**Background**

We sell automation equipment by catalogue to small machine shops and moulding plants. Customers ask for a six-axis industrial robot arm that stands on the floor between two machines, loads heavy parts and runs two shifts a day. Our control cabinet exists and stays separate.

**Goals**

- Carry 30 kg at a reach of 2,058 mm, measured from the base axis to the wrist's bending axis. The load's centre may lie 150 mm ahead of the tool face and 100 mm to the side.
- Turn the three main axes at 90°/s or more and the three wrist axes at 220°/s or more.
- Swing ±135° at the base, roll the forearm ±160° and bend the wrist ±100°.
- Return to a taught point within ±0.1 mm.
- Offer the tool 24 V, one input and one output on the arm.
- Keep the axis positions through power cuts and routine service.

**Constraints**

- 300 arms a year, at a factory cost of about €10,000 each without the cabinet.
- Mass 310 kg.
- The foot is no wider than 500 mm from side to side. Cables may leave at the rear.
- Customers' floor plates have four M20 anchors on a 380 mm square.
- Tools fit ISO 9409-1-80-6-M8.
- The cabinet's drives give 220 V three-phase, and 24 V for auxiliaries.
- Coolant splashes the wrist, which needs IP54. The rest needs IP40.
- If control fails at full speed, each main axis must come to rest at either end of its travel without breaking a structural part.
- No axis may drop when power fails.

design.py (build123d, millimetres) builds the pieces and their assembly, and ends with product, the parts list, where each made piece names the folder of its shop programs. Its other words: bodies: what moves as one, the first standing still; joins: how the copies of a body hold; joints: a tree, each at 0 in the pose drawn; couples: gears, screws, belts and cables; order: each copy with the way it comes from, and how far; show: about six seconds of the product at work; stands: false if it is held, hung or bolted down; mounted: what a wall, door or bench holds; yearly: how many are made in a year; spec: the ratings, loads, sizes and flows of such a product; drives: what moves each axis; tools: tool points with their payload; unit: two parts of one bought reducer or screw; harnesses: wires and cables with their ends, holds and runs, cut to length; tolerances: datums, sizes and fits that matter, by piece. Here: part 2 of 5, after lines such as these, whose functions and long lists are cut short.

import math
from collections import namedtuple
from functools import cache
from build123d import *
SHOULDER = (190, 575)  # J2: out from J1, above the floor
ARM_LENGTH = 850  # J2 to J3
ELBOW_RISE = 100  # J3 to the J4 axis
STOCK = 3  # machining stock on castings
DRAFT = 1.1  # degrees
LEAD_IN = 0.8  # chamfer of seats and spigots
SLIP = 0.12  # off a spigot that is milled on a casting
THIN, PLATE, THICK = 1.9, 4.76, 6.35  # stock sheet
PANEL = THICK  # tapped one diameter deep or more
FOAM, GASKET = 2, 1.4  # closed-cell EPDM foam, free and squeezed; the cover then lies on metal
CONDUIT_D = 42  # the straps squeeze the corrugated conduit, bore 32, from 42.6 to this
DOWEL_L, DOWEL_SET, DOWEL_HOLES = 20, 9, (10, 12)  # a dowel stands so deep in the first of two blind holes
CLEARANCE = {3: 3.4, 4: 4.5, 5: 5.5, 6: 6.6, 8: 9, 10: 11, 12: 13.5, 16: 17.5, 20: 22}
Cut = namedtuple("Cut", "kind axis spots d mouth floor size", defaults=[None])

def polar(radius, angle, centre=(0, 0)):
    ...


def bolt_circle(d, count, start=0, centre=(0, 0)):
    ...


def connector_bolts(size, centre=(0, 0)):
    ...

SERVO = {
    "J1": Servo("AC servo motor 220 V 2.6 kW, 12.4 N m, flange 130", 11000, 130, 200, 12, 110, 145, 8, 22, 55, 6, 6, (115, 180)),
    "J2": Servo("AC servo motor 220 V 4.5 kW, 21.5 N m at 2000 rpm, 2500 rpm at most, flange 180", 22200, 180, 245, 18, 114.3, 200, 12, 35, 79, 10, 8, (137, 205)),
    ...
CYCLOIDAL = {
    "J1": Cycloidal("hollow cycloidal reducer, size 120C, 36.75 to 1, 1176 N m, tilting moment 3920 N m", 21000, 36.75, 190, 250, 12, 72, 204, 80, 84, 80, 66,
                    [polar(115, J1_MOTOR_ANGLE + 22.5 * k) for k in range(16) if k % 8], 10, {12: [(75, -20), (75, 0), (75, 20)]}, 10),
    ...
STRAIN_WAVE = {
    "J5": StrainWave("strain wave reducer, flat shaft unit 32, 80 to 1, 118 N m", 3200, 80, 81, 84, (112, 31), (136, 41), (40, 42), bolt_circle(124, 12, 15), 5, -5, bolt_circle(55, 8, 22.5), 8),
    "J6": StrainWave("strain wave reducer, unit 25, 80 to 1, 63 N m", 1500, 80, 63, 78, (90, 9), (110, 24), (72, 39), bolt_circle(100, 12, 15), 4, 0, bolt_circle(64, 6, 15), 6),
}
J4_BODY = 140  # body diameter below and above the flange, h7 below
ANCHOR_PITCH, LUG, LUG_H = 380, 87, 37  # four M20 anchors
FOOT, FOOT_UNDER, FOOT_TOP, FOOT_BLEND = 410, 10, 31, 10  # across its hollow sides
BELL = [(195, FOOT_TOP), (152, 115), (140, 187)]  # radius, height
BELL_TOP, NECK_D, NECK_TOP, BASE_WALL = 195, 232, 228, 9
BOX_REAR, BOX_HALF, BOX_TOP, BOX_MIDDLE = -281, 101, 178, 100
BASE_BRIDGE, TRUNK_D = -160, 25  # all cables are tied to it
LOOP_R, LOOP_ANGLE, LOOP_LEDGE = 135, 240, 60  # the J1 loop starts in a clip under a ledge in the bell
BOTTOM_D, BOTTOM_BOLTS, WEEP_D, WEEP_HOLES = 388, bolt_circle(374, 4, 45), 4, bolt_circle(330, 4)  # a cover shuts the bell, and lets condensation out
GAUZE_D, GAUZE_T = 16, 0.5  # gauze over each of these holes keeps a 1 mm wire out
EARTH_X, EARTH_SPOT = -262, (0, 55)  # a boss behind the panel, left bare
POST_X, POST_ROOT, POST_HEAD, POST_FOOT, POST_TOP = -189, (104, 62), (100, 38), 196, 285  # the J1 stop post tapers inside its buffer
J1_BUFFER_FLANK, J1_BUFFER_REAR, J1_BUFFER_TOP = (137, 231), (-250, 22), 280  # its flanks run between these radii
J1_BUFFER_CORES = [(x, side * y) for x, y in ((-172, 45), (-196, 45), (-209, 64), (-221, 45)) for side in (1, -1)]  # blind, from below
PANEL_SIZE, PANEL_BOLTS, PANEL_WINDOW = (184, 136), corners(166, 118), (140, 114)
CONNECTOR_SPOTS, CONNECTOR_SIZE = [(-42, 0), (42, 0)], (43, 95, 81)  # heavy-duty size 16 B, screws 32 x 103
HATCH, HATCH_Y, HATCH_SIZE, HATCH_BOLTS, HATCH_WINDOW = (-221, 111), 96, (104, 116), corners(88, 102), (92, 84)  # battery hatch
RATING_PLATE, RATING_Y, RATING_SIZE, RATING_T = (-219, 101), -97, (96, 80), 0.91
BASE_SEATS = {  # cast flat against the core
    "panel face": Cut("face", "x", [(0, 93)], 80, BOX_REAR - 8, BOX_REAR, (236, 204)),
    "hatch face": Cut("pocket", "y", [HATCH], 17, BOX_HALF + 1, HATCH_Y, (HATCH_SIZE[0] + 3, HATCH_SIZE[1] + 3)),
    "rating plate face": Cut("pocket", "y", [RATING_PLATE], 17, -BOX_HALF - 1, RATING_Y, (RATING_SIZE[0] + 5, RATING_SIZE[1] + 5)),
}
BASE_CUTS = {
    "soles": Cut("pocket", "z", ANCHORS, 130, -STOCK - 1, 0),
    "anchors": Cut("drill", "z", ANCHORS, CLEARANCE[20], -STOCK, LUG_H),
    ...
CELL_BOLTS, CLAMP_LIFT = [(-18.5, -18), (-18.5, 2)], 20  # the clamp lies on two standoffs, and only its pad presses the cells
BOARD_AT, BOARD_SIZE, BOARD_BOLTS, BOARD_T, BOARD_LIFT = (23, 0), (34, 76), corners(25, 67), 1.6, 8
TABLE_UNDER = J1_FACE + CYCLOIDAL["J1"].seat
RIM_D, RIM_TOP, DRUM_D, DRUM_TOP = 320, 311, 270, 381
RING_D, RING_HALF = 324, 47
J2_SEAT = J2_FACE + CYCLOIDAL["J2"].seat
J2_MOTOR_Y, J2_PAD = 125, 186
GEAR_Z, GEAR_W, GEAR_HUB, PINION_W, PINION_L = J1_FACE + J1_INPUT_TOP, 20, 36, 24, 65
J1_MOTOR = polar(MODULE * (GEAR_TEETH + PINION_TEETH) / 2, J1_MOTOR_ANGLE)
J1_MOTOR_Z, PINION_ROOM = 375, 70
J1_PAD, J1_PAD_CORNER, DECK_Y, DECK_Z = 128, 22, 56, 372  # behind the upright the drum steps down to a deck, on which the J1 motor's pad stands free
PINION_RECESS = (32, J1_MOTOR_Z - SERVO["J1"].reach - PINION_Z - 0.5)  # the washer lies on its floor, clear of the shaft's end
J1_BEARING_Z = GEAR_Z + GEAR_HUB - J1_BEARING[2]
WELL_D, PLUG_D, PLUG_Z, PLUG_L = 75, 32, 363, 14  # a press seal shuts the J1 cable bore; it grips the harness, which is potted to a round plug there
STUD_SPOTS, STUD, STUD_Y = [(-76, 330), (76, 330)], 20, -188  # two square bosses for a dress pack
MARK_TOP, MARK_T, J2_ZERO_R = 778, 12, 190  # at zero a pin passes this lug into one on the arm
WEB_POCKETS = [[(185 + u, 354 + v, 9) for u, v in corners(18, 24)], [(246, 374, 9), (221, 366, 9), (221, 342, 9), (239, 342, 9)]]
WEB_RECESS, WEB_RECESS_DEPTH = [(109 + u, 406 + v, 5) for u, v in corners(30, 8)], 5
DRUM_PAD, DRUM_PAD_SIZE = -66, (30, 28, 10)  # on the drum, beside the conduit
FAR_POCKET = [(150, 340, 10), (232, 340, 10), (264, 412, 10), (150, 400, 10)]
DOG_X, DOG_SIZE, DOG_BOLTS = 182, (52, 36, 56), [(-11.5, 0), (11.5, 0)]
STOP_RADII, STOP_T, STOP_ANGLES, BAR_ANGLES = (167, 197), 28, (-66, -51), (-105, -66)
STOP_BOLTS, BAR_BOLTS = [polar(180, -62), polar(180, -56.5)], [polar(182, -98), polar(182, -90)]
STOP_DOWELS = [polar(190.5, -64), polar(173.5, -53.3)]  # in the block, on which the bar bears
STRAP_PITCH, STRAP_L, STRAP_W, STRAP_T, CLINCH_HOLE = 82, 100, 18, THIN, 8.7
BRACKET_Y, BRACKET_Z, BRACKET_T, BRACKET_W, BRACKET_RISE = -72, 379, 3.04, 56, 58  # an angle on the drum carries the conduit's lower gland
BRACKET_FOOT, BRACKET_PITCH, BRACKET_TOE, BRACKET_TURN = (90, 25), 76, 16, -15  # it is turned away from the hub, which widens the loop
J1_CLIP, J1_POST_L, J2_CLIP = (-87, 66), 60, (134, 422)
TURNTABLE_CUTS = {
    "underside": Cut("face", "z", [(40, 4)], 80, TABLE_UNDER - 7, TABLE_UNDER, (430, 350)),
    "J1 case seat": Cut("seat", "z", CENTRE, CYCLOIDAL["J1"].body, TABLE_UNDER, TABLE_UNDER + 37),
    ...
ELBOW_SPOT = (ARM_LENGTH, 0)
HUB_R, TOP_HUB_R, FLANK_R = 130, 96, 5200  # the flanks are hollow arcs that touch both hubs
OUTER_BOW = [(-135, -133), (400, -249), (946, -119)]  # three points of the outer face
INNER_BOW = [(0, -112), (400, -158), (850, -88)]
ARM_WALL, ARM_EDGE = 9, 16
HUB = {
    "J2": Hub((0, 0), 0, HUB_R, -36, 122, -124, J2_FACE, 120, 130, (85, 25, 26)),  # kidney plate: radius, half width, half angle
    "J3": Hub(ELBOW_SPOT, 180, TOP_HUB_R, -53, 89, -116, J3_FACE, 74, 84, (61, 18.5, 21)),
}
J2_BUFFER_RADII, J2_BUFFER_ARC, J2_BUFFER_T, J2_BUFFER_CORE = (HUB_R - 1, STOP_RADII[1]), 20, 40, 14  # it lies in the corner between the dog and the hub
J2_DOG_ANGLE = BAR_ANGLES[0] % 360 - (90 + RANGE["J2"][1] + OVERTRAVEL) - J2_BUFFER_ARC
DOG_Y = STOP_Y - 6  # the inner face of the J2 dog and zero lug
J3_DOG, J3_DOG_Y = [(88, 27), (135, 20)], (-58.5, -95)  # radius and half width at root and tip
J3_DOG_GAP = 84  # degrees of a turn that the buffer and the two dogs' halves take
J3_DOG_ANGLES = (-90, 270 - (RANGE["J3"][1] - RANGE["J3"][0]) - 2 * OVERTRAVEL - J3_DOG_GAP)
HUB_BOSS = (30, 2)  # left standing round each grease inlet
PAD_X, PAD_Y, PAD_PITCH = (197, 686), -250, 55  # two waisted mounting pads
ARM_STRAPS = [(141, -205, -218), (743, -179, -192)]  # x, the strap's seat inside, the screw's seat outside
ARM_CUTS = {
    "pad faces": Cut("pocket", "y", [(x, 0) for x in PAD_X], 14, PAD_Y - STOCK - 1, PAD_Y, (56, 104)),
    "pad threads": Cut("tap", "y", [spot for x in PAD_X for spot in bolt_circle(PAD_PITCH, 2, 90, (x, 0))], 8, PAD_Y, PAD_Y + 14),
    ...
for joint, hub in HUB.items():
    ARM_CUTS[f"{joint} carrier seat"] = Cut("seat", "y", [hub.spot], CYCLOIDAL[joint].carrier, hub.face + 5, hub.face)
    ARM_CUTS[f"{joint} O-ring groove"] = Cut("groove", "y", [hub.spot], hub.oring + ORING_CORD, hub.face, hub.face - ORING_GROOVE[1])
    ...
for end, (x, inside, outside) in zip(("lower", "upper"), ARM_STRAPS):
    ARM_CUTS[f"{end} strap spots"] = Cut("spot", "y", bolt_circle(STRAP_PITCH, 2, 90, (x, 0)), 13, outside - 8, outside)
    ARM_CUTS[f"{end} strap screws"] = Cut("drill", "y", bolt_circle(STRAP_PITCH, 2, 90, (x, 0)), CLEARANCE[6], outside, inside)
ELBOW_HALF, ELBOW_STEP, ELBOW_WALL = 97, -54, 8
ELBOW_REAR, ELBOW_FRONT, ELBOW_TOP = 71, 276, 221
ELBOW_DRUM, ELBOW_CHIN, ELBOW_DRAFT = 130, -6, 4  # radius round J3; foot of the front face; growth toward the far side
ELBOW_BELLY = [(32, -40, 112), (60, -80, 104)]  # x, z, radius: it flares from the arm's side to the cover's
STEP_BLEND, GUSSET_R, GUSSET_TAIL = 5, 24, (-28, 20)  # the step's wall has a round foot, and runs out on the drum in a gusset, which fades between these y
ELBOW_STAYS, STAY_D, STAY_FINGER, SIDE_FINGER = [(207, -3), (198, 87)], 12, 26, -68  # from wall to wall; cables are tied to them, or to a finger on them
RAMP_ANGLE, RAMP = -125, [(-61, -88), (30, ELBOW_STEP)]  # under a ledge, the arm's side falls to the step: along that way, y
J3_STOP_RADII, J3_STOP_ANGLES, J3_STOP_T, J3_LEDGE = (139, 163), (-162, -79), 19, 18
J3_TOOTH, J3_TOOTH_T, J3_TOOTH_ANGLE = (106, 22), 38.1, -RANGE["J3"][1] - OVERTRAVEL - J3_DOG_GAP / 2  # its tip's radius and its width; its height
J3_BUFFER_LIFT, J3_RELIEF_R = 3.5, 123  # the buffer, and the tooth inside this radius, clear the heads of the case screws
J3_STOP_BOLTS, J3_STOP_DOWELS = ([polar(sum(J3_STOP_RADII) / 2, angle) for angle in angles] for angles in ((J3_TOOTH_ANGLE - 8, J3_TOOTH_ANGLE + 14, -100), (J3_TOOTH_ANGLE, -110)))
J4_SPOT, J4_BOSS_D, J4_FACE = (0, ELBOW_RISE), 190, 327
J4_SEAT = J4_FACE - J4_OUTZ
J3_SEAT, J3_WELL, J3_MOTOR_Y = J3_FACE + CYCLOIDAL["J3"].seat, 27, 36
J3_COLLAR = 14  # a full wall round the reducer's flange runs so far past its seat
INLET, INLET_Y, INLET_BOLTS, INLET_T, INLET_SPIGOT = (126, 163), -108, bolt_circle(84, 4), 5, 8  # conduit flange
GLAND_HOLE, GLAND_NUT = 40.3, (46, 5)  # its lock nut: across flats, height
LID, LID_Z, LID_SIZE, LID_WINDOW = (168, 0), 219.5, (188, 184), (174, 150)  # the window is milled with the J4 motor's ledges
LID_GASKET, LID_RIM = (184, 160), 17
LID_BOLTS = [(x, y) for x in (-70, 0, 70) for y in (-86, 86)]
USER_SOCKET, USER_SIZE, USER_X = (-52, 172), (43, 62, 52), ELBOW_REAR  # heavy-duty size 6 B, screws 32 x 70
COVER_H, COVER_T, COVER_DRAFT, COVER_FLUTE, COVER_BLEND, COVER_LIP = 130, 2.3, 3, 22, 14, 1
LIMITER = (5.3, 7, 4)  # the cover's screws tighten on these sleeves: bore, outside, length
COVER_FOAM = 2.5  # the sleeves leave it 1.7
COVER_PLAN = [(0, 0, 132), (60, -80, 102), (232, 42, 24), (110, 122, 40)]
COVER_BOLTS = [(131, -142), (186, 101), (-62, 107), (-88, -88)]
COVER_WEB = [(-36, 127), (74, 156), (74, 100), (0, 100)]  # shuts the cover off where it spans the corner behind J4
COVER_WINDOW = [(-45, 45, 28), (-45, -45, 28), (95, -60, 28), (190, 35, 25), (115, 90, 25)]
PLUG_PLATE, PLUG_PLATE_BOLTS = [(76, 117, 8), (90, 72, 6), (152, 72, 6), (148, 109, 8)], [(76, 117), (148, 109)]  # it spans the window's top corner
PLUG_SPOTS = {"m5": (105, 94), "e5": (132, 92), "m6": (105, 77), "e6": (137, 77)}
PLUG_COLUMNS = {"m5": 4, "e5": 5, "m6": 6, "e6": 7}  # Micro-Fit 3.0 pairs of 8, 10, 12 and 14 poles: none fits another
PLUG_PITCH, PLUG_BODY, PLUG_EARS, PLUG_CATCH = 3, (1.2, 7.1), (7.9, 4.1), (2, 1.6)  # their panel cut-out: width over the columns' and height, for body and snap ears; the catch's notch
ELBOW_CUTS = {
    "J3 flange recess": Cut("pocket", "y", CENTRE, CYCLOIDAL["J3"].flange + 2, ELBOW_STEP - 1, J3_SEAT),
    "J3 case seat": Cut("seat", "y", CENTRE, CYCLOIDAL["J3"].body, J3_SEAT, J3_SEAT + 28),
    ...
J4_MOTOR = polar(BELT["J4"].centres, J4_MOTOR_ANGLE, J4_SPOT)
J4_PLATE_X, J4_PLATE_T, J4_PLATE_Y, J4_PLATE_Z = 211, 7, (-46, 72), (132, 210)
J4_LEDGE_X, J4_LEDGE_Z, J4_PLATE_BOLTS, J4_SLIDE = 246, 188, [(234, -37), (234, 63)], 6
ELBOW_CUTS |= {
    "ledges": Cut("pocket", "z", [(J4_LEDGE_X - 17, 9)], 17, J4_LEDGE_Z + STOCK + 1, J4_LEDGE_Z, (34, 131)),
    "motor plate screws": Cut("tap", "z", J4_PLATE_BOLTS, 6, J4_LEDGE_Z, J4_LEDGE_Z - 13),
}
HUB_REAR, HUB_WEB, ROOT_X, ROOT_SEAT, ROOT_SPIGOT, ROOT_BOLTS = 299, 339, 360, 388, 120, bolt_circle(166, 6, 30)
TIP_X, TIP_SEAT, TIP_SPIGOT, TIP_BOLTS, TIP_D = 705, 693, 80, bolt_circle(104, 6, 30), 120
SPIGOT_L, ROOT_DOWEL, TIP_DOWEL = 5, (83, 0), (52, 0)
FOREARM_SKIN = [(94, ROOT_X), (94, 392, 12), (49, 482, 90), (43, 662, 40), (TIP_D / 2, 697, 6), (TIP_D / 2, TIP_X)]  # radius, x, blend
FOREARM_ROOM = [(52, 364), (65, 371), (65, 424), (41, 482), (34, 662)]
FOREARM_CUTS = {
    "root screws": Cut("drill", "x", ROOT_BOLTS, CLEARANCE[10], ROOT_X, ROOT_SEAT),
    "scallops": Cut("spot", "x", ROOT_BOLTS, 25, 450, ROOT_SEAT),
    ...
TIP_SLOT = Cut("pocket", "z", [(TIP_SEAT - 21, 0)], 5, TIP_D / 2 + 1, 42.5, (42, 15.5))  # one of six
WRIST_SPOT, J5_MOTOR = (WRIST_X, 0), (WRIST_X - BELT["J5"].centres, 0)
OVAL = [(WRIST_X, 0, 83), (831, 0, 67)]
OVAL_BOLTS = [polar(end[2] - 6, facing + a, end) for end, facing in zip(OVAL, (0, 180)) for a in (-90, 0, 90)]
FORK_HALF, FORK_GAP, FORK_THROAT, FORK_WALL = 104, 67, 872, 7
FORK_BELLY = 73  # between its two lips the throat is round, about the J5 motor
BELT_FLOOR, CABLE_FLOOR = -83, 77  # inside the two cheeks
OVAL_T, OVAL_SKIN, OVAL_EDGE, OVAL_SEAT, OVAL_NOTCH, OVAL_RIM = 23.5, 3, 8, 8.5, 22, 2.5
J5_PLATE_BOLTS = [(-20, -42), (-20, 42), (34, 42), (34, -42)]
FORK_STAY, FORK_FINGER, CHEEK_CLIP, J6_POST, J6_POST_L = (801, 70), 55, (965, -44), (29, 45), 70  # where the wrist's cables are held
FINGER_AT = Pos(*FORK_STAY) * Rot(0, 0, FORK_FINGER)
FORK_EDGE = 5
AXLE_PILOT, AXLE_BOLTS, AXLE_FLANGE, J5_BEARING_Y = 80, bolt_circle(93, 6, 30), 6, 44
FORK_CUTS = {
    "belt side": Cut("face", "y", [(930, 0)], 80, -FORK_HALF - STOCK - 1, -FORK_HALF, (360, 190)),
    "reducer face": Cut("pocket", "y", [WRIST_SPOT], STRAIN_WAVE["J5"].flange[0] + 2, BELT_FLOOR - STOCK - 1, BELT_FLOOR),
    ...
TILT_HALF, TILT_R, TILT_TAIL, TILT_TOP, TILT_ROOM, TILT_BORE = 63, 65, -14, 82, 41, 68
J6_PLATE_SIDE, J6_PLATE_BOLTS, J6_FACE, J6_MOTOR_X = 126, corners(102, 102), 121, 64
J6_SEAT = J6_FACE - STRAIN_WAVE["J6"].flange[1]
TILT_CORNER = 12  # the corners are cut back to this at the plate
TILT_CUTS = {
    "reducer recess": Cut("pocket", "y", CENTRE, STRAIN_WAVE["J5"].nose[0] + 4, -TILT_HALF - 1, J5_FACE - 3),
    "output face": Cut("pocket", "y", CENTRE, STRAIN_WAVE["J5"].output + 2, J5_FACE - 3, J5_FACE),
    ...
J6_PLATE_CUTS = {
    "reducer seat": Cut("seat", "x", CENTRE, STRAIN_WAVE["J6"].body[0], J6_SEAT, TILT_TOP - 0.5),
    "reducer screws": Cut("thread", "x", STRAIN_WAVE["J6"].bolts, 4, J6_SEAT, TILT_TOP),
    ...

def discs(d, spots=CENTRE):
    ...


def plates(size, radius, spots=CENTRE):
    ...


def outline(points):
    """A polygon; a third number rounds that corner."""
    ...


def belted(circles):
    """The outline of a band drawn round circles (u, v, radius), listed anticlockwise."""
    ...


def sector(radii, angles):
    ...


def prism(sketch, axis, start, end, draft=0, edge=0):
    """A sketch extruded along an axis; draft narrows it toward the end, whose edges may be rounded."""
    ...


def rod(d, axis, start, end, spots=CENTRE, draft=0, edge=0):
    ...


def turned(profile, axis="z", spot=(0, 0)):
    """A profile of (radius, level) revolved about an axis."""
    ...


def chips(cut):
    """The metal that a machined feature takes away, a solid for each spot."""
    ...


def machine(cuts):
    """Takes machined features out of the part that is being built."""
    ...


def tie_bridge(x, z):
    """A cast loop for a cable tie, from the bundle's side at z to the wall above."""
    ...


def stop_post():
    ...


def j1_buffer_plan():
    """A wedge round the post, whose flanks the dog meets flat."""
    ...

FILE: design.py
def stop_stand():
    """The post on its plinth, which leads the blow into the walls of the box."""
    with BuildPart() as plinth:
        add(prism(j1_buffer_plan(), "z", POST_FOOT, BOX_TOP - 8, -12))
        add(stop_post())
        fillet(plinth.edges().filter_by_position(Axis.Z, POST_FOOT, POST_FOOT).filter_by(lambda e: stop_post().distance_to(e @ 0.5) < 0.01), 4)
    return plinth.part


def base_skin():
    with BuildPart() as skin:
        with BuildSketch(Plane.XZ) as bell:
            with BuildLine():
                ThreePointArc(*BELL)
                shoulder, toe = (BELL[-1][0] - 8, BELL_TOP), FOOT / 2 - 4.5
                RadiusArc(BELL[-1], shoulder, -8.5)
                Polyline(shoulder, (NECK_D / 2 + 1, BELL_TOP), (NECK_D / 2, NECK_TOP + STOCK), (0, NECK_TOP + STOCK), (0, FOOT_UNDER), (toe, FOOT_UNDER), (toe, FOOT_TOP), BELL[0])
            make_face()
            fillet(bell.vertices().sort_by_distance((*BELL[0], 0))[0], FOOT_BLEND)
        revolve(axis=Axis.Z)
        tip = ANCHOR_PITCH / 2 + 32
        with BuildSketch() as foot:  # its sides sweep in between the lugs
            with BuildLine():
                for quarter in range(4):
                    side = [Vector(p).rotate(Axis.Z, 90 * quarter) for p in ((tip + 5, LUG - tip - 20), (FOOT / 2, 0), (tip + 5, tip - LUG + 20), (tip + 5, tip + 5), (tip - LUG + 20, tip + 5))]
                    ThreePointArc(*side[:3])
                    FilletPolyline(*side[2:], radius=45)
            make_face()
        add(prism(foot.sketch, "z", FOOT_UNDER, FOOT_TOP, 3, 3))
        lug = outline([(tip, tip, 40), (tip - LUG + 14, tip, 14), (tip - LUG, tip - LUG, 40), (tip, tip - LUG + 14, 14)])
        for quarter in range(4):
            add(prism(Rot(0, 0, 90 * quarter) * lug, "z", FOOT_UNDER, LUG_H, 2, 3))
            add(prism(Rot(0, 0, 90 * quarter) * lug, "z", FOOT_UNDER, -STOCK, 2))
        add(prism(plates((220, 2 * BOX_HALF), 12, [(BOX_REAR - 6 + 110, 0)]), "z", FOOT_UNDER, BOX_TOP, DRAFT, 7))  # connector box
        fillet(skin.edges(Select.NEW), 8)
        add(stop_stand())
    return skin.part


def base_room():
    with BuildPart() as room:
        with BuildSketch(Plane.XZ):
            with BuildLine():
                wall = [(BELL[0][0] - 2 * BASE_WALL, FOOT_TOP + 8), (BELL[1][0] - BASE_WALL - 1, BELL[1][1]), (BELL[2][0] - BASE_WALL, BELL[2][1] - 19)]
                ThreePointArc(*wall)
                Polyline(wall[-1], (NECK_D / 2 - 24, BELL_TOP), (57, BELL_TOP), (57, NECK_TOP + 10), (0, NECK_TOP + 10), (0, 0), (wall[0][0], 0), wall[0])
            make_face()
        revolve(axis=Axis.Z)
        add(prism(plates((2 * BOX_HALF - 24, BOX_TOP - 28), 5, [(0, BOX_TOP / 2 + 4)]), "x", -70, BOX_REAR + 12, edge=2))
        add(prism(plates(PANEL_WINDOW, 12, [(0, BOX_MIDDLE)]), "x", BOX_REAR + 20, BOX_REAR - 15))
        add(prism(plates(HATCH_WINDOW, 6, [HATCH]), "y", 80, BOX_HALF + 8))
        add([chips(seat)[0] for seat in BASE_SEATS.values()])
        add(tie_bridge(BASE_BRIDGE, BOX_MIDDLE + TRUNK_D / 2), mode=Mode.SUBTRACT)
        add(prism(belted([(*polar(r, LOOP_ANGLE), 10) for r in (LOOP_R, BELL[0][0])]), "z", LOOP_LEDGE, LOOP_LEDGE + 16, edge=3), mode=Mode.SUBTRACT)
        add(prism(plates((40, 54), 4, [(EARTH_SPOT[0] - 9, EARTH_SPOT[1] - 17)]), "x", EARTH_X, EARTH_X + 20), mode=Mode.SUBTRACT)
    return room.part


def make_base():
    with BuildPart() as base:
        add(base_skin())
        add(base_room(), mode=Mode.SUBTRACT)
        machine(BASE_CUTS)
    return base.part


def drafted_slab(under, top, reach=230):
    """A slab whose upper and lower faces fall away from the parting at y = 0."""
    fall = reach * math.tan(math.radians(DRAFT))
    return prism(outline([(0, under), (reach, under + fall), (reach, top - fall), (0, top), (-reach, top - fall), (-reach, under + fall)]), "x", -300, 300)


def j1_motor_pad():
    return prism(plates((J1_PAD, J1_PAD), J1_PAD_CORNER, [J1_MOTOR]), "z", DECK_Z, J1_MOTOR_Z + STOCK)


def conduit_window(grow=0):
    return belted([(x, z, r + grow) for x, z, r in ((-22, 400, 16), (50, 400, 16), (8, 427, 32))])


def turntable_skin():
    x, z = SHOULDER
    under = TABLE_UNDER - 2 * STOCK
    with BuildPart() as skin:
        upright = belted([(x, z, RING_D / 2 + 1), (-112, 372, 12), (-60, under + 12, 10), (229, under + 12, 10)])
        add([prism(upright, "y", 0, side * RING_HALF, DRAFT, 4) for side in (-1, 1)])
        for pocket in WEB_POCKETS:
            add(prism(belted(pocket), "y", -RING_HALF - 1, -12, 3, 4), mode=Mode.SUBTRACT)
        add(prism(belted(FAR_POCKET), "y", RING_HALF + 1, 1, 3, 4), mode=Mode.SUBTRACT)
        add(prism(belted(WEB_RECESS), "y", -RING_HALF - 1, WEB_RECESS_DEPTH - RING_HALF, 3, 2), mode=Mode.SUBTRACT)
        add(prism(belted([(0, 0, DRUM_D / 2), (*J1_MOTOR, 44)]), "z", under - 1, DRUM_TOP + 1) & drafted_slab(under, DRUM_TOP))
        add(prism(belted([(0, 40, 92), (*J1_MOTOR, 90)]), "z", under, DRUM_TOP + 1) & drafted_slab(345, DRUM_TOP))
        add(rod(RIM_D, "z", under - 1, RIM_TOP + 1) & drafted_slab(under, RIM_TOP))
        add(j1_motor_pad())
        add(prism(plates((DRUM_PAD_SIZE[0], 2 * DRUM_PAD_SIZE[2]), 3, [(DRUM_PAD, DRUM_TOP)]), "y", 2 - RING_HALF, -RING_HALF - DRUM_PAD_SIZE[1], DRAFT, 1.5))
        add(prism(plates((J2_PAD + 4, J2_PAD + 4), 14, [SHOULDER]), "y", RING_HALF - 5, J2_MOTOR_Y + STOCK, DRAFT))
        fillet(skin.edges(Select.NEW), 8)
        add([prism(plates((STUD + 3, STUD + 3), 4, [spot]), "y", -100, STUD_Y, DRAFT) for spot in STUD_SPOTS])
        fillet(skin.edges(Select.NEW), 4)
        mark = outline([(x - 29, z + 152), (x + 29, z + 152), (x + 10, MARK_TOP, 6), (x - 10, MARK_TOP, 6)])
        add(prism(mark, "y", -RING_HALF + MARK_T, -RING_HALF))
    return skin.part


def turntable_room():
    j2 = CYCLOIDAL["J2"]
    with BuildPart() as room:
        bore, well = CYCLOIDAL["J1"].body / 2 - STOCK, WELL_D / 2 - STOCK
        add(turned([(0, 280), (bore, 280), (bore, 324), (123, 324, 5), (123, 359, 3), (61, 359, 5), (61, J1_BEARING_Z - 1), (well, J1_BEARING_Z - 1), (well, 390), (0, 390)]))
        add(rod(24, "z", 340, DRUM_TOP, TURNTABLE_CUTS["J1 motor screws"].spots), mode=Mode.SUBTRACT)
        add(rod(16, "z", DRUM_TOP, DECK_Z - 19, [J1_CLIP], edge=3), mode=Mode.SUBTRACT)
        add(rod(PINION_ROOM, "z", DRUM_TOP + 6, GEAR_Z - 5, [J1_MOTOR], edge=2))
        add(rod(SERVO["J1"].pilot - 2 * STOCK, "z", DRUM_TOP + 6, TURNTABLE_CUTS["J1 motor seat"].floor - 2, [J1_MOTOR]))
        add(prism(plates((DRUM_D, 200), 0, [(0, DECK_Y + 100)]), "z", DECK_Z, DRUM_TOP + 6) - j1_motor_pad())
        add(prism(plates((BRACKET_FOOT[0] + 10, 80), 0, [(0, BRACKET_Y - 28)]), "z", BRACKET_Z, DRUM_TOP + 6))  # the bracket's seat
        recess, seat, pilot = j2.flange / 2 + 1 - STOCK, j2.body / 2 - STOCK, SERVO["J2"].pilot / 2 - STOCK
        add(turned([(0, -55), (recess, -55), (recess, J2_SEAT - STOCK), (seat, J2_SEAT - STOCK), (seat, 18), (133, 18), (133, 37, 3), (83, 37, 6), (83, 113, 6), (pilot, 113), (pilot, 135), (0, 135)], "y", SHOULDER))
        add(prism(belted([(-82, 393, 10), (100, 393, 10), (10, 530, 8)]), "y", RING_HALF + 8, -RING_HALF + 12, edge=5))  # cable bay
        add(prism(conduit_window(), "y", -20, -RING_HALF - 8))
    return room.part


def make_turntable():
    with BuildPart() as turntable:
        add(turntable_skin())
        add(turntable_room(), mode=Mode.SUBTRACT)
        machine(TURNTABLE_CUTS)
    return turntable.part


def arm_plan(inset):
    """The arm seen along its axes: two hubs and two hollow flanks."""
    near, far = FLANK_R + HUB_R, FLANK_R + TOP_HUB_R
    x = (near**2 - far**2 + ARM_LENGTH**2) / (2 * ARM_LENGTH)
    z = math.sqrt(near**2 - x**2)
    low = polar(HUB_R - inset, math.degrees(math.atan2(z, x)))
    high = polar(TOP_HUB_R - inset, math.degrees(math.atan2(z, x - ARM_LENGTH)), ELBOW_SPOT)
    with BuildSketch() as plan:
        with BuildLine():
            for side in (1, -1):
                ThreePointArc((low[0], side * low[1]), (x, side * (z - FLANK_R - inset)), (high[0], side * high[1]))
            ThreePointArc(low, (inset - HUB_R, 0), (low[0], -low[1]))
            ThreePointArc(high, (ARM_LENGTH + TOP_HUB_R - inset, 0), (high[0], -high[1]))
        make_face()
    return plan.sketch


def arm_bow(points, shift, crown):
    """All that lies inside a bowed face of the arm, which is crowned for draft, outward (1) or inward (-1)."""
    arc = Edge.make_three_point_arc(*points)
    radius, fall = arc.radius + shift, crown * 150 * math.tan(math.radians(DRAFT))
    return turned([(0, -150), (radius - fall, -150), (radius, 0, 300), (radius - fall, 150), (0, 150)], "z", (arc.arc_center.X, arc.arc_center.Y))


def arm_beam(inset, edge):
    with BuildPart() as beam:
        add(prism(arm_plan(inset), "y", 0, -300))
        add(arm_bow(OUTER_BOW, -inset, 1), mode=Mode.INTERSECT)
        add(arm_bow(INNER_BOW, inset, -1), mode=Mode.SUBTRACT)
        flanks = beam.faces().filter_by(GeomType.CYLINDER)
        fillet([e for e in flanks.edges() if abs(e.tangent_at(0.5).Y) < 0.9], edge)
    return beam.part


def j2_dog():  # a gusset leads its blow into the hub's floor
    root, tip, inner = HUB_R - 6, STOP_RADII[1], DOG_Y
    plan = outline([polar(root, J2_DOG_ANGLE), polar(tip + 1, J2_DOG_ANGLE), polar(tip + 1, J2_DOG_ANGLE - 5), polar(root, J2_DOG_ANGLE - 24)])
    return prism(plan, "y", inner, -120) & turned([(0, inner), (tip, inner, 3), (tip, inner - J2_BUFFER_T, 3), (root, -112), (0, -112)], "y")


def j3_dog_plan(angle):
    (root, wide), (tip, narrow) = J3_DOG
    return Rot(0, 0, angle) * (outline([(root, -wide), (tip, -narrow), (tip + 1, 0), (tip, narrow), (root, wide)]) & discs(2 * tip))


def arm_skin():
    with BuildSketch() as pad:
        Rectangle(48, 98)
        with Locations((-61, 0), (61, 0)):
            Circle(48, mode=Mode.SUBTRACT)
        fillet(pad.vertices(), 7)
    with BuildPart() as skin:
        add(arm_beam(0, ARM_EDGE))
        for hub in HUB.values():
            add(rod(2 * hub.radius - 2, "y", hub.skirt, hub.floor + 8, [hub.spot]))
        add(rod(2 * HUB_R - 2, "y", -100, -150) & Pos(80, 0, 0) * Solid.make_box(240, 400, 400, Plane((-120, -200, -200))))  # the lower hub runs on into the bow
        add(rod(2 * TOP_HUB_R - 2, "y", -90, -130, [ELBOW_SPOT]) & Solid.make_box(110, 400, 400, Plane((ARM_LENGTH - 110, -200, -200))))
        add([prism(Pos(*ELBOW_SPOT) * j3_dog_plan(angle), "y", *J3_DOG_Y) for angle in J3_DOG_ANGLES])
        rib = outline([(J3_DOG_Y[1] + 2, -J3_DOG[0][0]), (J3_DOG_Y[1] + 2, -130), (J3_DOG_Y[1] - 3, -130, 3), (J3_DOG_Y[1] - 16, -J3_DOG[0][0])])
        add([prism(rib, "x", ARM_LENGTH + side * 12, ARM_LENGTH + side * 20) for side in (-1, 1)])
        lug = outline([(HUB_R - 6, DOG_Y), (J2_ZERO_R + 11, DOG_Y, 3), (J2_ZERO_R + 11, DOG_Y - 20, 6), (HUB_R - 6, -100)])
        add(prism(lug, "z", -9, 9))
        add(j2_dog())
        for x, root in zip(PAD_X, (-222, -202)):
            add(prism(Pos(x, 0) * pad.sketch, "y", root, PAD_Y - STOCK, 3))
            fillet(skin.edges(Select.NEW), 6)
    return skin.part


def arm_room():
    with BuildPart() as room:
        add(arm_beam(ARM_WALL, ARM_EDGE - ARM_WALL))
        add(prism(plates((ARM_LENGTH - 100, 400), 0, [(ARM_LENGTH / 2 + 10, 0)]), "y", 0, -300), mode=Mode.INTERSECT)
        for hub in HUB.values():  # each hub's wall runs through the beam, with a window for the conduit
            add(rod(2 * hub.radius + 2, "y", 0, -300, [hub.spot]) - prism(plates((400, 116), 0, [hub.spot]), "y", hub.floor - 6, -301), mode=Mode.SUBTRACT)
        for x, inside, _ in ARM_STRAPS:
            add(prism(plates((STRAP_W + 4, 106), 4, [(x, 0)]), "y", inside, inside - 30), mode=Mode.SUBTRACT)
        for hub in HUB.values():
            add(rod(2 * hub.recess, "y", -260, hub.floor - HUB_BOSS[1], [hub.spot], edge=2))
            add(rod(2 * hub.recess - 1, "y", hub.skirt + 10, hub.face + 5, [hub.spot], edge=1.5))
            add(rod(hub.grease, "y", hub.face + 6, hub.floor + ARM_WALL, [hub.spot], edge=6))  # grease room
    return room.part


def make_lower_arm():
    with BuildPart() as arm:
        add(arm_skin())
        add(arm_room(), mode=Mode.SUBTRACT)
        machine({name: cut for name, cut in ARM_CUTS.items() if cut.kind != "port"})
        add([rod(HUB_BOSS[0], "y", hub.floor, hub.floor - HUB_BOSS[1], [hub.spot]) for hub in HUB.values()])
        machine({name: cut for name, cut in ARM_CUTS.items() if cut.kind == "port"})
    return arm.part


def elbow_plan(far, inset):
    """The housing's outline on the arm's side (0) or the cover's (1)."""
    grow, (x, z, r) = far * ELBOW_DRAFT - inset, ELBOW_BELLY[far]
    corner, rear, front, top = 12 + grow, ELBOW_REAR - grow, ELBOW_FRONT + grow, ELBOW_TOP + grow
    with BuildSketch() as plan:
        add(belted([(0, 0, ELBOW_DRUM + grow), (x, z, r - inset), (front - corner, ELBOW_CHIN, corner), (200, 60, corner)]))
        add(outline([(rear, ELBOW_CHIN), (front, ELBOW_CHIN), (front, top, corner), (rear, top, corner)]))
        fillet(plan.vertices().sort_by_distance((rear, 115 + grow, 0))[0], 8 - grow)
    return plan.sketch


def elbow_body(inset, near, far):
    with BuildPart() as body:
        loft([Plane.XZ.offset(-y) * elbow_plan(side, inset) for side, y in enumerate((near, far))], ruled=True)
    return body.part


def elbow_pit(grow):
    return belted([(0, z, ELBOW_DRUM + 10 + grow) for z in (0, -16)])


def elbow_ramp(grow):
    (ledge, high), (foot, low) = RAMP
    section = outline([(ledge - grow - 2, -ELBOW_HALF - 10), (ledge - grow, high + grow, 4), (foot, low + grow), (200, low + grow), (200, -ELBOW_HALF - 10)])
    return Rot(0, -RAMP_ANGLE, 0) * prism(section, "z", 0, 260)


def elbow_gusset():
    """It leads the pull of the step's wall into the drum, across the valley under the user's socket."""
    (full, end), inside, near, low = GUSSET_TAIL, ELBOW_REAR + ELBOW_WALL / 2, ELBOW_WALL - ELBOW_HALF, ELBOW_DRUM - 20
    flank = outline([(0, end), (0, ELBOW_STEP), (ELBOW_REAR, ELBOW_STEP, GUSSET_R), (ELBOW_REAR, near), (inside, near), (inside, end)])
    back = outline([(near, low), (near, ELBOW_DRUM), (full, ELBOW_DRUM, GUSSET_R), (end, low)])
    return prism(flank, "z", 0, ELBOW_TOP) & prism(back, "x", 0, ELBOW_FRONT)


def elbow_skin():
    with BuildSketch() as step:  # the side steps in where the arm's hub turns
        add(elbow_pit(0))
        add(outline([(0, 0), (85, -200), (-200, -200), (-200, 150), (40, 150), (50, 100)]))
    with BuildPart() as skin:
        add(elbow_body(0, -ELBOW_HALF, ELBOW_HALF + STOCK))
        fillet(skin.faces().sort_by(Axis.Y)[0].edges(), 5)
        add(elbow_gusset())
        add(prism(step.sketch, "y", -ELBOW_HALF - 1, ELBOW_STEP, 2, STEP_BLEND), mode=Mode.SUBTRACT)
        add(elbow_ramp(0), mode=Mode.SUBTRACT)
        ledge = sector((ELBOW_DRUM - 4, J3_STOP_RADII[1] + 1), (J3_STOP_ANGLES[0] - 1, J3_STOP_ANGLES[1] - 12))  # carries the stop
        add(prism(ledge, "y", ELBOW_STEP, ELBOW_STEP + J3_LEDGE))
        add(prism(outline(COVER_WEB), "y", ELBOW_HALF + STOCK, ELBOW_HALF - ELBOW_WALL, 2))
        add(rod(J4_BOSS_D, "x", ELBOW_FRONT - 15, J4_SEAT + STOCK, [J4_SPOT]))
        fillet(skin.edges(Select.NEW), 4)
        add(prism(plates((42, 36), 4, [(J4_SEAT - 19, ELBOW_RISE)]), "y", -80, -ELBOW_HALF - 1, 2))  # accessory pad
        add(prism(plates((23, 54), 4, [(152.5, 0)]), "y", -90, -ELBOW_HALF - 4, 2, 2))  # the arm's dog points at this pad at zero
        add(rod(106, "y", -ELBOW_HALF + 7, INLET_Y - STOCK, [INLET], 3))
        fillet(skin.edges(Select.NEW), 4)
    return skin.part

def elbow_room():
    j3, inner = CYCLOIDAL["J3"], ELBOW_HALF - ELBOW_WALL
    with BuildPart() as room:
        add(elbow_body(ELBOW_WALL, -inner, inner))
        add(prism(elbow_pit(ELBOW_WALL), "y", -ELBOW_HALF, ELBOW_STEP + ELBOW_WALL), mode=Mode.SUBTRACT)
        add(prism(outline([(0, 0), (190, -118), (60, -260), (-200, -120)]), "y", -ELBOW_HALF, ELBOW_STEP + ELBOW_WALL), mode=Mode.SUBTRACT)
        add(elbow_ramp(ELBOW_WALL), mode=Mode.SUBTRACT)
        add(rod(18, "y", ELBOW_STEP, ELBOW_STEP + 18, ELBOW_CUTS["J3 zero hole"].spots, edge=3), mode=Mode.SUBTRACT)
        add(rod(250, "y", -ELBOW_HALF, J3_MOTOR_Y + STOCK, edge=12), mode=Mode.SUBTRACT)  # well of the J3 reducer
        add(rod(ELBOW_CUTS["J3 flange recess"].d + 2 * ELBOW_WALL, "y", -ELBOW_HALF, J3_SEAT + J3_COLLAR, edge=5), mode=Mode.SUBTRACT)
        add(rod(J4_BOSS_D - 6, "x", ELBOW_FRONT, 258, [J4_SPOT]), mode=Mode.SUBTRACT)
        add(prism(plates((300, 300), 0, [LID]), "z", LID_Z - LID_RIM, ELBOW_TOP), mode=Mode.SUBTRACT)
        add(rod(STAY_D, "y", -ELBOW_HALF, ELBOW_HALF, ELBOW_STAYS), mode=Mode.SUBTRACT)
        add(rod(STAY_D - 2, "x", ELBOW_STAYS[1][0], ELBOW_STAYS[1][0] - STAY_FINGER, [(0, ELBOW_STAYS[1][1])], edge=2), mode=Mode.SUBTRACT)
        add(rod(STAY_D - 2, "z", ELBOW_STAYS[1][1], ELBOW_STAYS[1][1] + STAY_FINGER, [(ELBOW_STAYS[1][0], SIDE_FINGER)], edge=2), mode=Mode.SUBTRACT)
        ledge = outline([(222, J4_LEDGE_Z + STOCK), (222, J4_LEDGE_Z - 17, 5), (ELBOW_FRONT, J4_LEDGE_Z - 25), (ELBOW_FRONT, J4_LEDGE_Z + STOCK)])
        add([prism(ledge, "y", y - 9, y + 9) for _, y in J4_PLATE_BOLTS], mode=Mode.SUBTRACT)
        add(rod(22, "y", ELBOW_HALF, ELBOW_HALF - 20, COVER_BOLTS, edge=4), mode=Mode.SUBTRACT)
        recess, seat, pilot = j3.flange / 2 + 1 - STOCK, j3.body / 2 - STOCK, SERVO["J3"].pilot / 2 - STOCK
        add(turned([(0, -70), (recess, -70), (recess, J3_SEAT - STOCK), (seat, J3_SEAT - STOCK), (seat, -1), (118, -1, 5), (118, J3_WELL, 6), (pilot, J3_WELL), (pilot, 50), (0, 50)], "y"))
        add(rod(20, "y", J3_MOTOR_Y, 11, ELBOW_CUTS["J3 motor screws"].spots, edge=4), mode=Mode.SUBTRACT)
        add(prism(belted(COVER_WINDOW), "y", inner - 5, ELBOW_HALF + 10))
        add(rod(J4_BODY - 2 * STOCK, "x", 250, J4_SEAT + 10, [J4_SPOT]))
        add(prism(plates([side - 2 * STOCK for side in LID_WINDOW], 6, [LID]), "z", LID_Z - 25, ELBOW_TOP + 8))
        add(rod(46, "y", -inner + 5, INLET_Y - 10, [INLET]))
        add(prism(plates((USER_SIZE[0] - 8, USER_SIZE[1] - 8), 4, [USER_SOCKET]), "x", USER_X - 1, USER_X + 15))
        add(prism(plates((USER_SIZE[0] + 4, USER_SIZE[1] + 22), 4, [USER_SOCKET]), "x", USER_X - 8, USER_X))
    return room.part


def make_elbow_housing():
    with BuildPart() as housing:
        add(elbow_skin())
        add(elbow_room(), mode=Mode.SUBTRACT)
        machine(ELBOW_CUTS)
    return housing.part


def forearm_skin(stock=0):
    root, tip, lead = (ROOT_SPIGOT - SLIP) / 2 + stock, (TIP_SPIGOT - SLIP) / 2 + stock, LEAD_IN
    rear, front = ROOT_X - stock, TIP_X + stock
    start, end = rear - SPIGOT_L, front + SPIGOT_L
    skin = [(FOREARM_SKIN[0][0], rear), *FOREARM_SKIN[1:-1], (TIP_D / 2, front)]
    return turned([(0, start), (root - lead, start), (root, start + lead), (root, rear), *skin, (tip, front), (tip, end - lead), (tip - lead, end), (0, end)], "x")


def forearm_room():
    rear, front = ROOT_X - 15, TIP_X + 15
    return turned([(0, rear), (FOREARM_ROOM[0][0], rear), *FOREARM_ROOM, (FOREARM_ROOM[-1][0], front), (0, front)], "x")


def make_forearm():
    with BuildPart() as forearm:
        add(forearm_skin())
        add(forearm_room(), mode=Mode.SUBTRACT)
        add([Rot(60 * k, 0, 0) * chips(TIP_SLOT)[0] for k in range(len(TIP_BOLTS))], mode=Mode.SUBTRACT)
        machine(FOREARM_CUTS)
    return forearm.part


def oval(inset=0, boss=0, blend=0):
    """The outline of the wrist's cheeks and covers; with a boss, it keeps clear of the cover screws."""
    with BuildSketch() as sketch:
        add(belted([(x, z, r - inset) for x, z, r in OVAL]))
        if boss:
            add(discs(boss, OVAL_BOLTS), mode=Mode.SUBTRACT)
            fillet([v for v in sketch.vertices() if any(abs(math.dist((v.X, v.Y), spot) - boss / 2) < 0.01 for spot in OVAL_BOLTS)], blend)
    return sketch.sketch


def fork_gap(grow=0):
    """The room between the cheeks, seen along J5."""
    with BuildSketch() as gap:
        add(plates((300, 220), 0, [(FORK_THROAT - grow + 150, 0)]))
        add(discs(2 * (FORK_BELLY - grow), [OVAL[1][:2]]), mode=Mode.SUBTRACT)
        fillet(gap.vertices().group_by(Axis.X)[0].sort_by(Axis.Y)[1:3], 10 + grow)
    return gap.sketch


def fork_skin():
    with BuildPart() as skin:
        add(prism(oval(-2), "y", 0, FORK_HALF + STOCK, DRAFT))
        add(prism(fork_gap(), "y", 0, FORK_GAP, edge=8), mode=Mode.SUBTRACT)
        fillet([e for e in skin.edges(Select.NEW) if e.center().Y > 1], FORK_EDGE)
        mirror(about=Plane.XZ)
        add(turned([(0, TIP_X - STOCK), (TIP_D / 2, TIP_X - STOCK), (TIP_D / 2, 750, 120), (65, 822), (0, 822)], "x"))
        fillet(skin.edges(Select.NEW), 20)
    return skin.part


def fork_room():
    with BuildPart() as room:
        bay = oval(FORK_WALL, 14, 5)
        add(prism(bay, "y", -FORK_HALF - 10, BELT_FLOOR - STOCK))
        add(prism(bay, "y", FORK_HALF + 10, CABLE_FLOOR + STOCK))
        add(prism(bay - fork_gap(FORK_WALL), "y", CABLE_FLOOR + 8, BELT_FLOOR + 12))
        add(prism(plates((82, 65), 5, [(J5_MOTOR[0] + 7, 0)]), "y", BELT_FLOOR - 8, BELT_FLOOR + 15))
        add(rod(STRAIN_WAVE["J5"].nose[0] - 2 * STOCK, "y", -FORK_HALF, -FORK_GAP + 5, [WRIST_SPOT]))
        add(rod(AXLE_PILOT - 2 * STOCK, "y", FORK_HALF, FORK_GAP - 5, [WRIST_SPOT]))
        bore = TIP_SPIGOT / 2 - STOCK
        add(turned([(0, TIP_X - 10), (bore, TIP_X - 10), (bore, 728), (50, 742, 8), (50, 815), (0, 815)], "x"))
        add(rod(STAY_D, "z", -70, 70, [FORK_STAY]), mode=Mode.SUBTRACT)
        add(FINGER_AT * rod(STAY_D - 2, "x", 0, STAY_FINGER, edge=2), mode=Mode.SUBTRACT)
    return room.part


def make_wrist_fork():
    with BuildPart() as fork:
        add(fork_skin())
        add(fork_room(), mode=Mode.SUBTRACT)
        machine(FORK_CUTS)
    return fork.part


def tilt_plan(inset, top):
    r = TILT_R - inset
    with BuildSketch() as plan:
        with BuildLine():
            Polyline((TILT_TAIL, -r), (top, -r), (top, r), (TILT_TAIL, r))
            ThreePointArc((TILT_TAIL, r), (TILT_TAIL - r, 0), (TILT_TAIL, -r))
        make_face()
    return plan.sketch


def tilt_skin():
    with BuildPart() as skin:
        add([prism(tilt_plan(0, TILT_TOP + STOCK + 1), "y", 0, side, DRAFT) for side in (-TILT_HALF, TILT_HALF + STOCK)])
        for side, stock in ((0, 0), (-1, STOCK)):
            chamfer([e for e in skin.faces().sort_by(Axis.Y)[side].edges() if e.center().X < TILT_TOP], 5 + stock)
        loft([Plane.YZ.offset(x) * octagon(J6_PLATE_SIDE + 14, J6_PLATE_SIDE + 16, corner) for x, corner in ((-90, 4), (TILT_TOP + 5, TILT_CORNER + 14))], mode=Mode.INTERSECT)
        add(rod(TILT_CUTS["reducer recess"].d - 2 * STOCK, "y", -TILT_HALF, TILT_CUTS["reducer recess"].floor - 2, draft=5), mode=Mode.SUBTRACT)
    return skin.part


def tilt_room():
    with BuildPart() as room:
        add([prism(tilt_plan(9, TILT_TOP + 20), "y", 0, side * TILT_ROOM, edge=5) for side in (-1, 1)])
        add(rod(TILT_BORE, "y", 0, TILT_HALF + 8))
    return room.part


def make_tilt_housing():
    with BuildPart() as housing:
        add(tilt_skin())
        add(tilt_room(), mode=Mode.SUBTRACT)
        machine(TILT_CUTS)
    return housing.part


# ---------------------------------------------------------------- covers
def elbow_cover_form(inset):
    """The formed shape, with a flute down to each screw."""
    with BuildSketch() as plan:
        add(belted([(x, z, r - COVER_LIP - COVER_BLEND) for x, z, r in COVER_PLAN]))
        add(discs(COVER_FLUTE + 2 * COVER_BLEND, COVER_BOLTS), mode=Mode.SUBTRACT)
        offset(amount=COVER_BLEND - inset)
    with BuildPart() as form:
        extrude(plan.sketch, COVER_H - inset, taper=COVER_DRAFT)
        fillet(form.edges().group_by(Axis.Z)[-1], 6 - inset)
    return form.part


ELBOW_COVER_CUTS = {"screws": Cut("drill", "z", [(x, -z) for x, z in COVER_BOLTS], LIMITER[1] + 0.5, 0, COVER_T)}


def make_elbow_cover():
    with BuildPart() as cover:
        add(elbow_cover_form(0))
        extrude(belted(COVER_PLAN), COVER_T)
        add(elbow_cover_form(COVER_T), mode=Mode.SUBTRACT)
        mirror(about=Plane.XZ, mode=Mode.REPLACE)  # it faces away from the arm
        machine(ELBOW_COVER_CUTS)
    return cover.part


WRIST_COVER_CUTS = {
    "notches": Cut("spot", "z", OVAL_BOLTS, OVAL_NOTCH, OVAL_T, OVAL_SEAT),
    "screws": Cut("drill", "z", OVAL_BOLTS, CLEARANCE[5], 0, OVAL_SEAT),
}


def wrist_cover_hollow(inset=0):
    return oval(FORK_WALL + inset, OVAL_NOTCH + 6 + 2 * inset, 9 - inset)


def gasket_recess(inset=0):  # it runs inside the screws, which clamp metal to metal
    with BuildSketch() as recess:
        add(oval(OVAL_RIM + 5))
        add(discs(18, OVAL_BOLTS), mode=Mode.SUBTRACT)
        offset(amount=5 - inset)
    return recess.sketch


@cache
def make_wrist_cover():
    with BuildPart() as cover:
        extrude(oval(), OVAL_T)
        fillet(cover.edges().group_by(Axis.Z)[-1], OVAL_EDGE)
        extrude(wrist_cover_hollow(), OVAL_T - OVAL_SKIN, mode=Mode.SUBTRACT)
        extrude(gasket_recess(), GASKET, mode=Mode.SUBTRACT)
        machine(WRIST_COVER_CUTS)
    return cover.part


# ---------------------------------------------------------------- pieces cut from sheet
def sheet(sketch, thickness, *openings):
    with BuildPart() as plate:
        with BuildSketch():
            add(sketch)
            for opening in openings:
                add(opening, mode=Mode.SUBTRACT)
        extrude(amount=thickness)
    return plate.part


def tapped(cuts):
    return [discs(cut.d, cut.spots) for cut in cuts.values()]


def slots(d, length, spots, angle=0):
    with BuildSketch() as sketch:
        with Locations(*spots):
            SlotCenterToCenter(length, d, rotation=angle)
    return sketch.sketch


PANEL_CUTS = {
    "connector screws": Cut("thread", "z", [b for spot in CONNECTOR_SPOTS for b in connector_bolts(CONNECTOR_SIZE, spot)], 4, PANEL, 0),
}
HATCH_CUTS = {
    "clamp standoffs": Cut("thread", "z", CELL_BOLTS, 3, PANEL, 0),
    "standoffs": Cut("thread", "z", [(BOARD_AT[0] + x, y) for x, y in BOARD_BOLTS], 3, PANEL, 0),
}
J5_PLATE_CUTS = {"motor screws": Cut("thread", "z", bolt_circle(SERVO["J5"].bolts, 4, 45), 5, THICK, 0)}


def make_connector_panel():
    windows = plates((CONNECTOR_SIZE[0] - 8, CONNECTOR_SIZE[1] - 8), 2, CONNECTOR_SPOTS)
    return sheet(plates(PANEL_SIZE, 6), PANEL, windows, discs(CLEARANCE[6], PANEL_BOLTS), *tapped(PANEL_CUTS))


def make_bottom_cover():
    return sheet(discs(BOTTOM_D), THIN, discs(CLEARANCE[5], BOTTOM_BOLTS), discs(WEEP_D, WEEP_HOLES))


@cache
def make_drain_gauze():  # its openings are left off
    return sheet(discs(GAUZE_D), GAUZE_T)


def make_battery_hatch():
    return sheet(plates(HATCH_SIZE, 7), PANEL, discs(CLEARANCE[5], HATCH_BOLTS), *tapped(HATCH_CUTS))


def clamp_plan():
    return plates((42, 34), 4, [(CELL_BOLTS[0][0], -8)])


def make_battery_clamp():
    return sheet(clamp_plan(), THIN, discs(CLEARANCE[3], CELL_BOLTS))


def make_battery_pad():
    return sheet(clamp_plan(), FOAM, discs(7, CELL_BOLTS))


def make_rating_plate():
    return sheet(plates(RATING_SIZE, 3), RATING_T)


def make_elbow_lid():
    return sheet(plates(LID_SIZE, 8), THIN, discs(CLEARANCE[5], LID_BOLTS))


def make_lid_gasket():
    return sheet(plates(LID_GASKET, 8), FOAM, plates(LID_WINDOW, 8.5))


def make_cover_gasket():
    with BuildSketch() as opening:
        add(belted([(x, z, r - 15) for x, z, r in COVER_PLAN]))
        add(discs(30, COVER_BOLTS), mode=Mode.SUBTRACT)
        offset(amount=6)
    return sheet(belted(COVER_PLAN), COVER_FOAM, opening.sketch, discs(LIMITER[1], COVER_BOLTS))


def plug_cutout(name):
    """A panel housing's two ears snap in at the ends, and its catch passes the notch."""
    with BuildSketch() as cutout:
        with Locations(PLUG_SPOTS[name]):
            for more, height in (PLUG_BODY, PLUG_EARS):
                Rectangle(PLUG_COLUMNS[name] * PLUG_PITCH + more, height)
            Rectangle(PLUG_CATCH[0], PLUG_BODY[1] / 2 + PLUG_CATCH[1], align=(Align.CENTER, Align.MIN))
        fillet(cutout.vertices(), 0.3)
    return cutout.sketch


def make_plug_plate():
    return sheet(belted(PLUG_PLATE), THIN, discs(CLEARANCE[5], PLUG_PLATE_BOLTS), *map(plug_cutout, PLUG_SPOTS))


def make_pinion_washer():
    return sheet(discs(PINION_RECESS[0] - 1), PLATE, discs(CLEARANCE[SERVO["J1"].end_screw]))


@cache
def make_wrist_gasket():
    return sheet(gasket_recess(0.2), FOAM, oval(FORK_WALL, 16, 5))


def kidney_plate(joint):
    """The hard washer under one group of carrier screws."""
    radius, half, angle = HUB[joint].kidney
    with BuildSketch() as kidney:
        SlotArc(Edge.make_three_point_arc(polar(radius, -angle), (radius, 0), polar(radius, angle)), 2 * half)
    return sheet(kidney.sketch, PLATE, *[discs(CLEARANCE[size], [polar(*b) for b in bolts]) for size, bolts in CYCLOIDAL[joint].output.items()])


@cache
def make_j2_kidney_plate():
    return kidney_plate("J2")


@cache
def make_j3_kidney_plate():
    return kidney_plate("J3")


def make_j5_motor_plate():  # its slots set the belt's tension
    blank = belted([(-20, 42, 9), (-34, 0, 9), (-20, -42, 9), (34, -42, 9), (34, 42, 9)])
    return sheet(blank, THICK, discs(SERVO["J5"].pilot + 0.4), slots(CLEARANCE[5], 4, J5_PLATE_BOLTS), *tapped(J5_PLATE_CUTS))


@cache
def make_arm_strap():  # its clinch nuts take the screws that show on the arm's face
    """A saddle that holds the conduit down on a flat seat."""
    r, foot = CONDUIT_D / 2, STRAP_L / 2
    with BuildPart() as strap:
        with BuildSketch(Plane.XZ):
            with BuildLine():
                middle = r + STRAP_T / 2
                for side in (1, -1):
                    FilletPolyline((side * foot, STRAP_T / 2), (side * middle, STRAP_T / 2), (side * middle, r), radius=1.5 * STRAP_T)
                ThreePointArc((-middle, r), (0, r + middle), (middle, r))
            trace(line_width=STRAP_T)
        extrude(amount=STRAP_W / 2, both=True)
        add(rod(CLINCH_HOLE, "z", 0, STRAP_T, bolt_circle(STRAP_PITCH, 2)), mode=Mode.SUBTRACT)
    return strap.part


def bracket_foot():
    """The foot's flat, as far as the bend."""
    (width, depth), neck, ear = BRACKET_FOOT, BRACKET_W / 2, -BRACKET_T - 4
    half = [(neck, -BRACKET_T), (neck, ear, 2), (width / 2, ear, 5), (width / 2, -depth, 5)]
    return outline([(side * x, *rest) for side in (1, -1) for x, *rest in half[::side]]) - discs(CLEARANCE[6], bolt_circle(BRACKET_PITCH, 2, 0, (0, -BRACKET_TOE)))


def bracket_leg():
    """The leg's flat, from the bend up; heights are from the foot's underside."""
    with BuildSketch() as leg:
        with Locations((0, BRACKET_RISE)):
            Rectangle(BRACKET_W, BRACKET_RISE - 2 * BRACKET_T, align=(Align.CENTER, Align.MAX))
            Circle(BRACKET_W / 2)
            Circle(GLAND_HOLE / 2, mode=Mode.SUBTRACT)
    return leg.sketch


def make_conduit_bracket():
    with BuildPart() as bracket:
        add(prism(bracket_foot(), "z", 0, BRACKET_T))
        add(prism(Pos(-BRACKET_T, 2 * BRACKET_T) * sector((BRACKET_T, 2 * BRACKET_T), (-90, 0)), "x", -BRACKET_W / 2, BRACKET_W / 2))
        add(prism(bracket_leg(), "y", 0, BRACKET_T))
    return bracket.part


def make_battery_board():
    return sheet(plates(BOARD_SIZE, 0), BOARD_T, discs(3.2, BOARD_BOLTS))


# ---------------------------------------------------------------- milled and moulded pieces
DOG_CUTS = {
    "screw seats": Cut("spot", "z", DOG_BOLTS, 20, 0, 13),
    "screws": Cut("drill", "z", DOG_BOLTS, CLEARANCE[12], 13, DOG_SIZE[2]),
}
STOP_CUTS = {"screws": Cut("drill", "z", STOP_BOLTS, CLEARANCE[8], STOP_T, 0), "dowels": Cut("ream", "z", STOP_DOWELS, 8, 0, DOWEL_HOLES[1])}
BAR_SEAT = 11  # steel under the heads of its screws
BAR_CUTS = {"screw seats": Cut("spot", "z", BAR_BOLTS, 15, STOP_T, BAR_SEAT), "screws": Cut("drill", "z", BAR_BOLTS, CLEARANCE[8], BAR_SEAT, 0)}
J3_STOP_CUTS = {"screws": Cut("drill", "z", J3_STOP_BOLTS, CLEARANCE[8], J3_STOP_T, 0), "dowels": Cut("ream", "z", J3_STOP_DOWELS, 8, 0, DOWEL_HOLES[1])}
J4_MOTOR_BOLTS = bolt_circle(SERVO["J4"].bolts, 4, 45, J4_MOTOR)
J4_PLATE_CUTS = {
    "motor seat": Cut("seat", "x", [J4_MOTOR], SERVO["J4"].pilot, J4_PLATE_X, J4_PLATE_X + 4),
    "pulley room": Cut("pocket", "x", [J4_MOTOR], 62, J4_PLATE_X + 4, J4_LEDGE_X + 0.5),
    "upper motor screws": Cut("tap", "x", J4_MOTOR_BOLTS[:2], 5, J4_PLATE_X, J4_PLATE_X + 10),
    "lower motor screws": Cut("thread", "x", J4_MOTOR_BOLTS[2:], 5, J4_PLATE_X, J4_PLATE_X + J4_PLATE_T),
    "slots": Cut("slot", "z", J4_PLATE_BOLTS, CLEARANCE[6], J4_PLATE_Z[1], J4_LEDGE_Z - 0.5, (CLEARANCE[6], CLEARANCE[6] + J4_SLIDE)),
}


def octagon(width, height, corner):
    with BuildSketch() as sketch:
        Rectangle(width, height)
        chamfer(sketch.vertices(), corner)
    return sketch.sketch


def dog_plan():
    return octagon(DOG_SIZE[0] - SLIP, DOG_SIZE[1] - SLIP, 9)


def make_j1_dog():
    with BuildPart() as dog:
        extrude(dog_plan(), DOG_SIZE[2])
        machine(DOG_CUTS)
    return dog.part


def j1_buffer_hollows():
    return [stop_stand(), *[rod(11, "z", POST_FOOT, J1_BUFFER_TOP - 10, [spot], DRAFT, 2) for spot in J1_BUFFER_CORES]]


def make_j1_buffer():  # 90 Shore A, bonded over the post; the dog sinks 24 into it, with 55 kN, to take 520 J; the stretched arm brings about 590 at full speed, so it must be sized anew
    with BuildPart() as buffer:
        add(prism(j1_buffer_plan(), "z", POST_FOOT, J1_BUFFER_TOP, edge=2))
        add(j1_buffer_hollows(), mode=Mode.SUBTRACT)
    return buffer.part


def make_j2_stop_block():
    with BuildPart() as block:
        extrude(sector(STOP_RADII, STOP_ANGLES), STOP_T, dir=(0, 0, 1))
        machine(STOP_CUTS)
    return block.part


def make_j2_stop_bar():
    with BuildPart() as bar:
        extrude(sector(STOP_RADII, BAR_ANGLES), STOP_T, dir=(0, 0, 1))
        machine(BAR_CUTS)
    return bar.part


def make_j2_buffer():  # 90 Shore A, bonded to the dog and the hub; it meets the end of the stop bar
    with BuildPart() as buffer:
        extrude(sector(J2_BUFFER_RADII, (0, J2_BUFFER_ARC)), J2_BUFFER_T, dir=(0, 0, 1))
        add(rod(J2_BUFFER_CORE, "z", 0, J2_BUFFER_T, [polar(sum(J2_BUFFER_RADII) / 2, J2_BUFFER_ARC / 2)]), mode=Mode.SUBTRACT)
    return buffer.part


def j3_stop_plan():
    """A curved bar, with a tooth that reaches into the dogs' way."""
    tip, width = J3_TOOTH
    with BuildSketch() as plan:
        add(sector(J3_STOP_RADII, J3_STOP_ANGLES))
        add(belted([(*polar(r, J3_TOOTH_ANGLE), width / 2) for r in (tip + width / 2, J3_STOP_RADII[0] + 8)]))
        fillet(plan.vertices().sort_by_distance((*polar(J3_STOP_RADII[0], J3_TOOTH_ANGLE), 0))[:2], 7)
    return plan.sketch


def make_j3_stop_block():
    with BuildPart() as block:
        extrude(j3_stop_plan(), J3_TOOTH_T, dir=(0, 0, 1))
        beside = plates((400, 200), 0, [(0, side * (J3_TOOTH[1] / 2 + 100)) for side in (1, -1)])
        add(prism(Rot(0, 0, J3_TOOTH_ANGLE) * beside, "z", J3_STOP_T, J3_TOOTH_T), mode=Mode.SUBTRACT)
        add(rod(2 * J3_RELIEF_R, "z", 0, J3_BUFFER_LIFT), mode=Mode.SUBTRACT)
        machine(J3_STOP_CUTS)
    return block.part


def make_j3_buffer():  # 90 Shore A, bonded round the tooth; a dog meets one end flat, and squeezes it by 22 to take 145 J; full speed brings about 175, so it must be sized anew
    dogs = [J3_TOOTH_ANGLE + side * J3_DOG_GAP / 2 for side in (-1, 1)]
    with BuildPart() as buffer:
        add(prism(sector((TOP_HUB_R + 4, J3_STOP_RADII[0] - 5), dogs), "z", J3_BUFFER_LIFT, J3_TOOTH_T))
        for plan in (j3_stop_plan(), *map(j3_dog_plan, dogs)):
            extrude(plan, J3_TOOTH_T, dir=(0, 0, 1), mode=Mode.SUBTRACT)
    return buffer.part


def j4_plate_plans():
    """The web and the leg, seen from the lid."""
    (near, far), web, cut = J4_PLATE_Y, J4_PLATE_X + J4_PLATE_T, 6
    rear = [(J4_PLATE_X, far), (J4_PLATE_X, near)]
    return outline([*rear, (web, near), (web, far)]), outline([*rear, (J4_LEDGE_X, near), (J4_LEDGE_X, far - cut), (J4_LEDGE_X - cut, far)])


def make_j4_motor_plate():
    web, leg = j4_plate_plans()
    with BuildPart() as plate:
        add([prism(web, "z", J4_PLATE_Z[0], J4_LEDGE_Z), prism(leg, "z", J4_LEDGE_Z, J4_PLATE_Z[1])])
        machine(J4_PLATE_CUTS)
    return plate.part


def j6_plate_plans():
    return octagon(J6_PLATE_SIDE, J6_PLATE_SIDE + 2, TILT_CORNER), plates((76, 76), 17)


def make_j6_plate():
    plate, boss = j6_plate_plans()
    with BuildPart() as part:
        add(prism(plate, "x", TILT_TOP, J6_SEAT))
        add(prism(boss, "x", J6_MOTOR_X, TILT_TOP))  # carries the motor
        machine(J6_PLATE_CUTS)
    return part.part
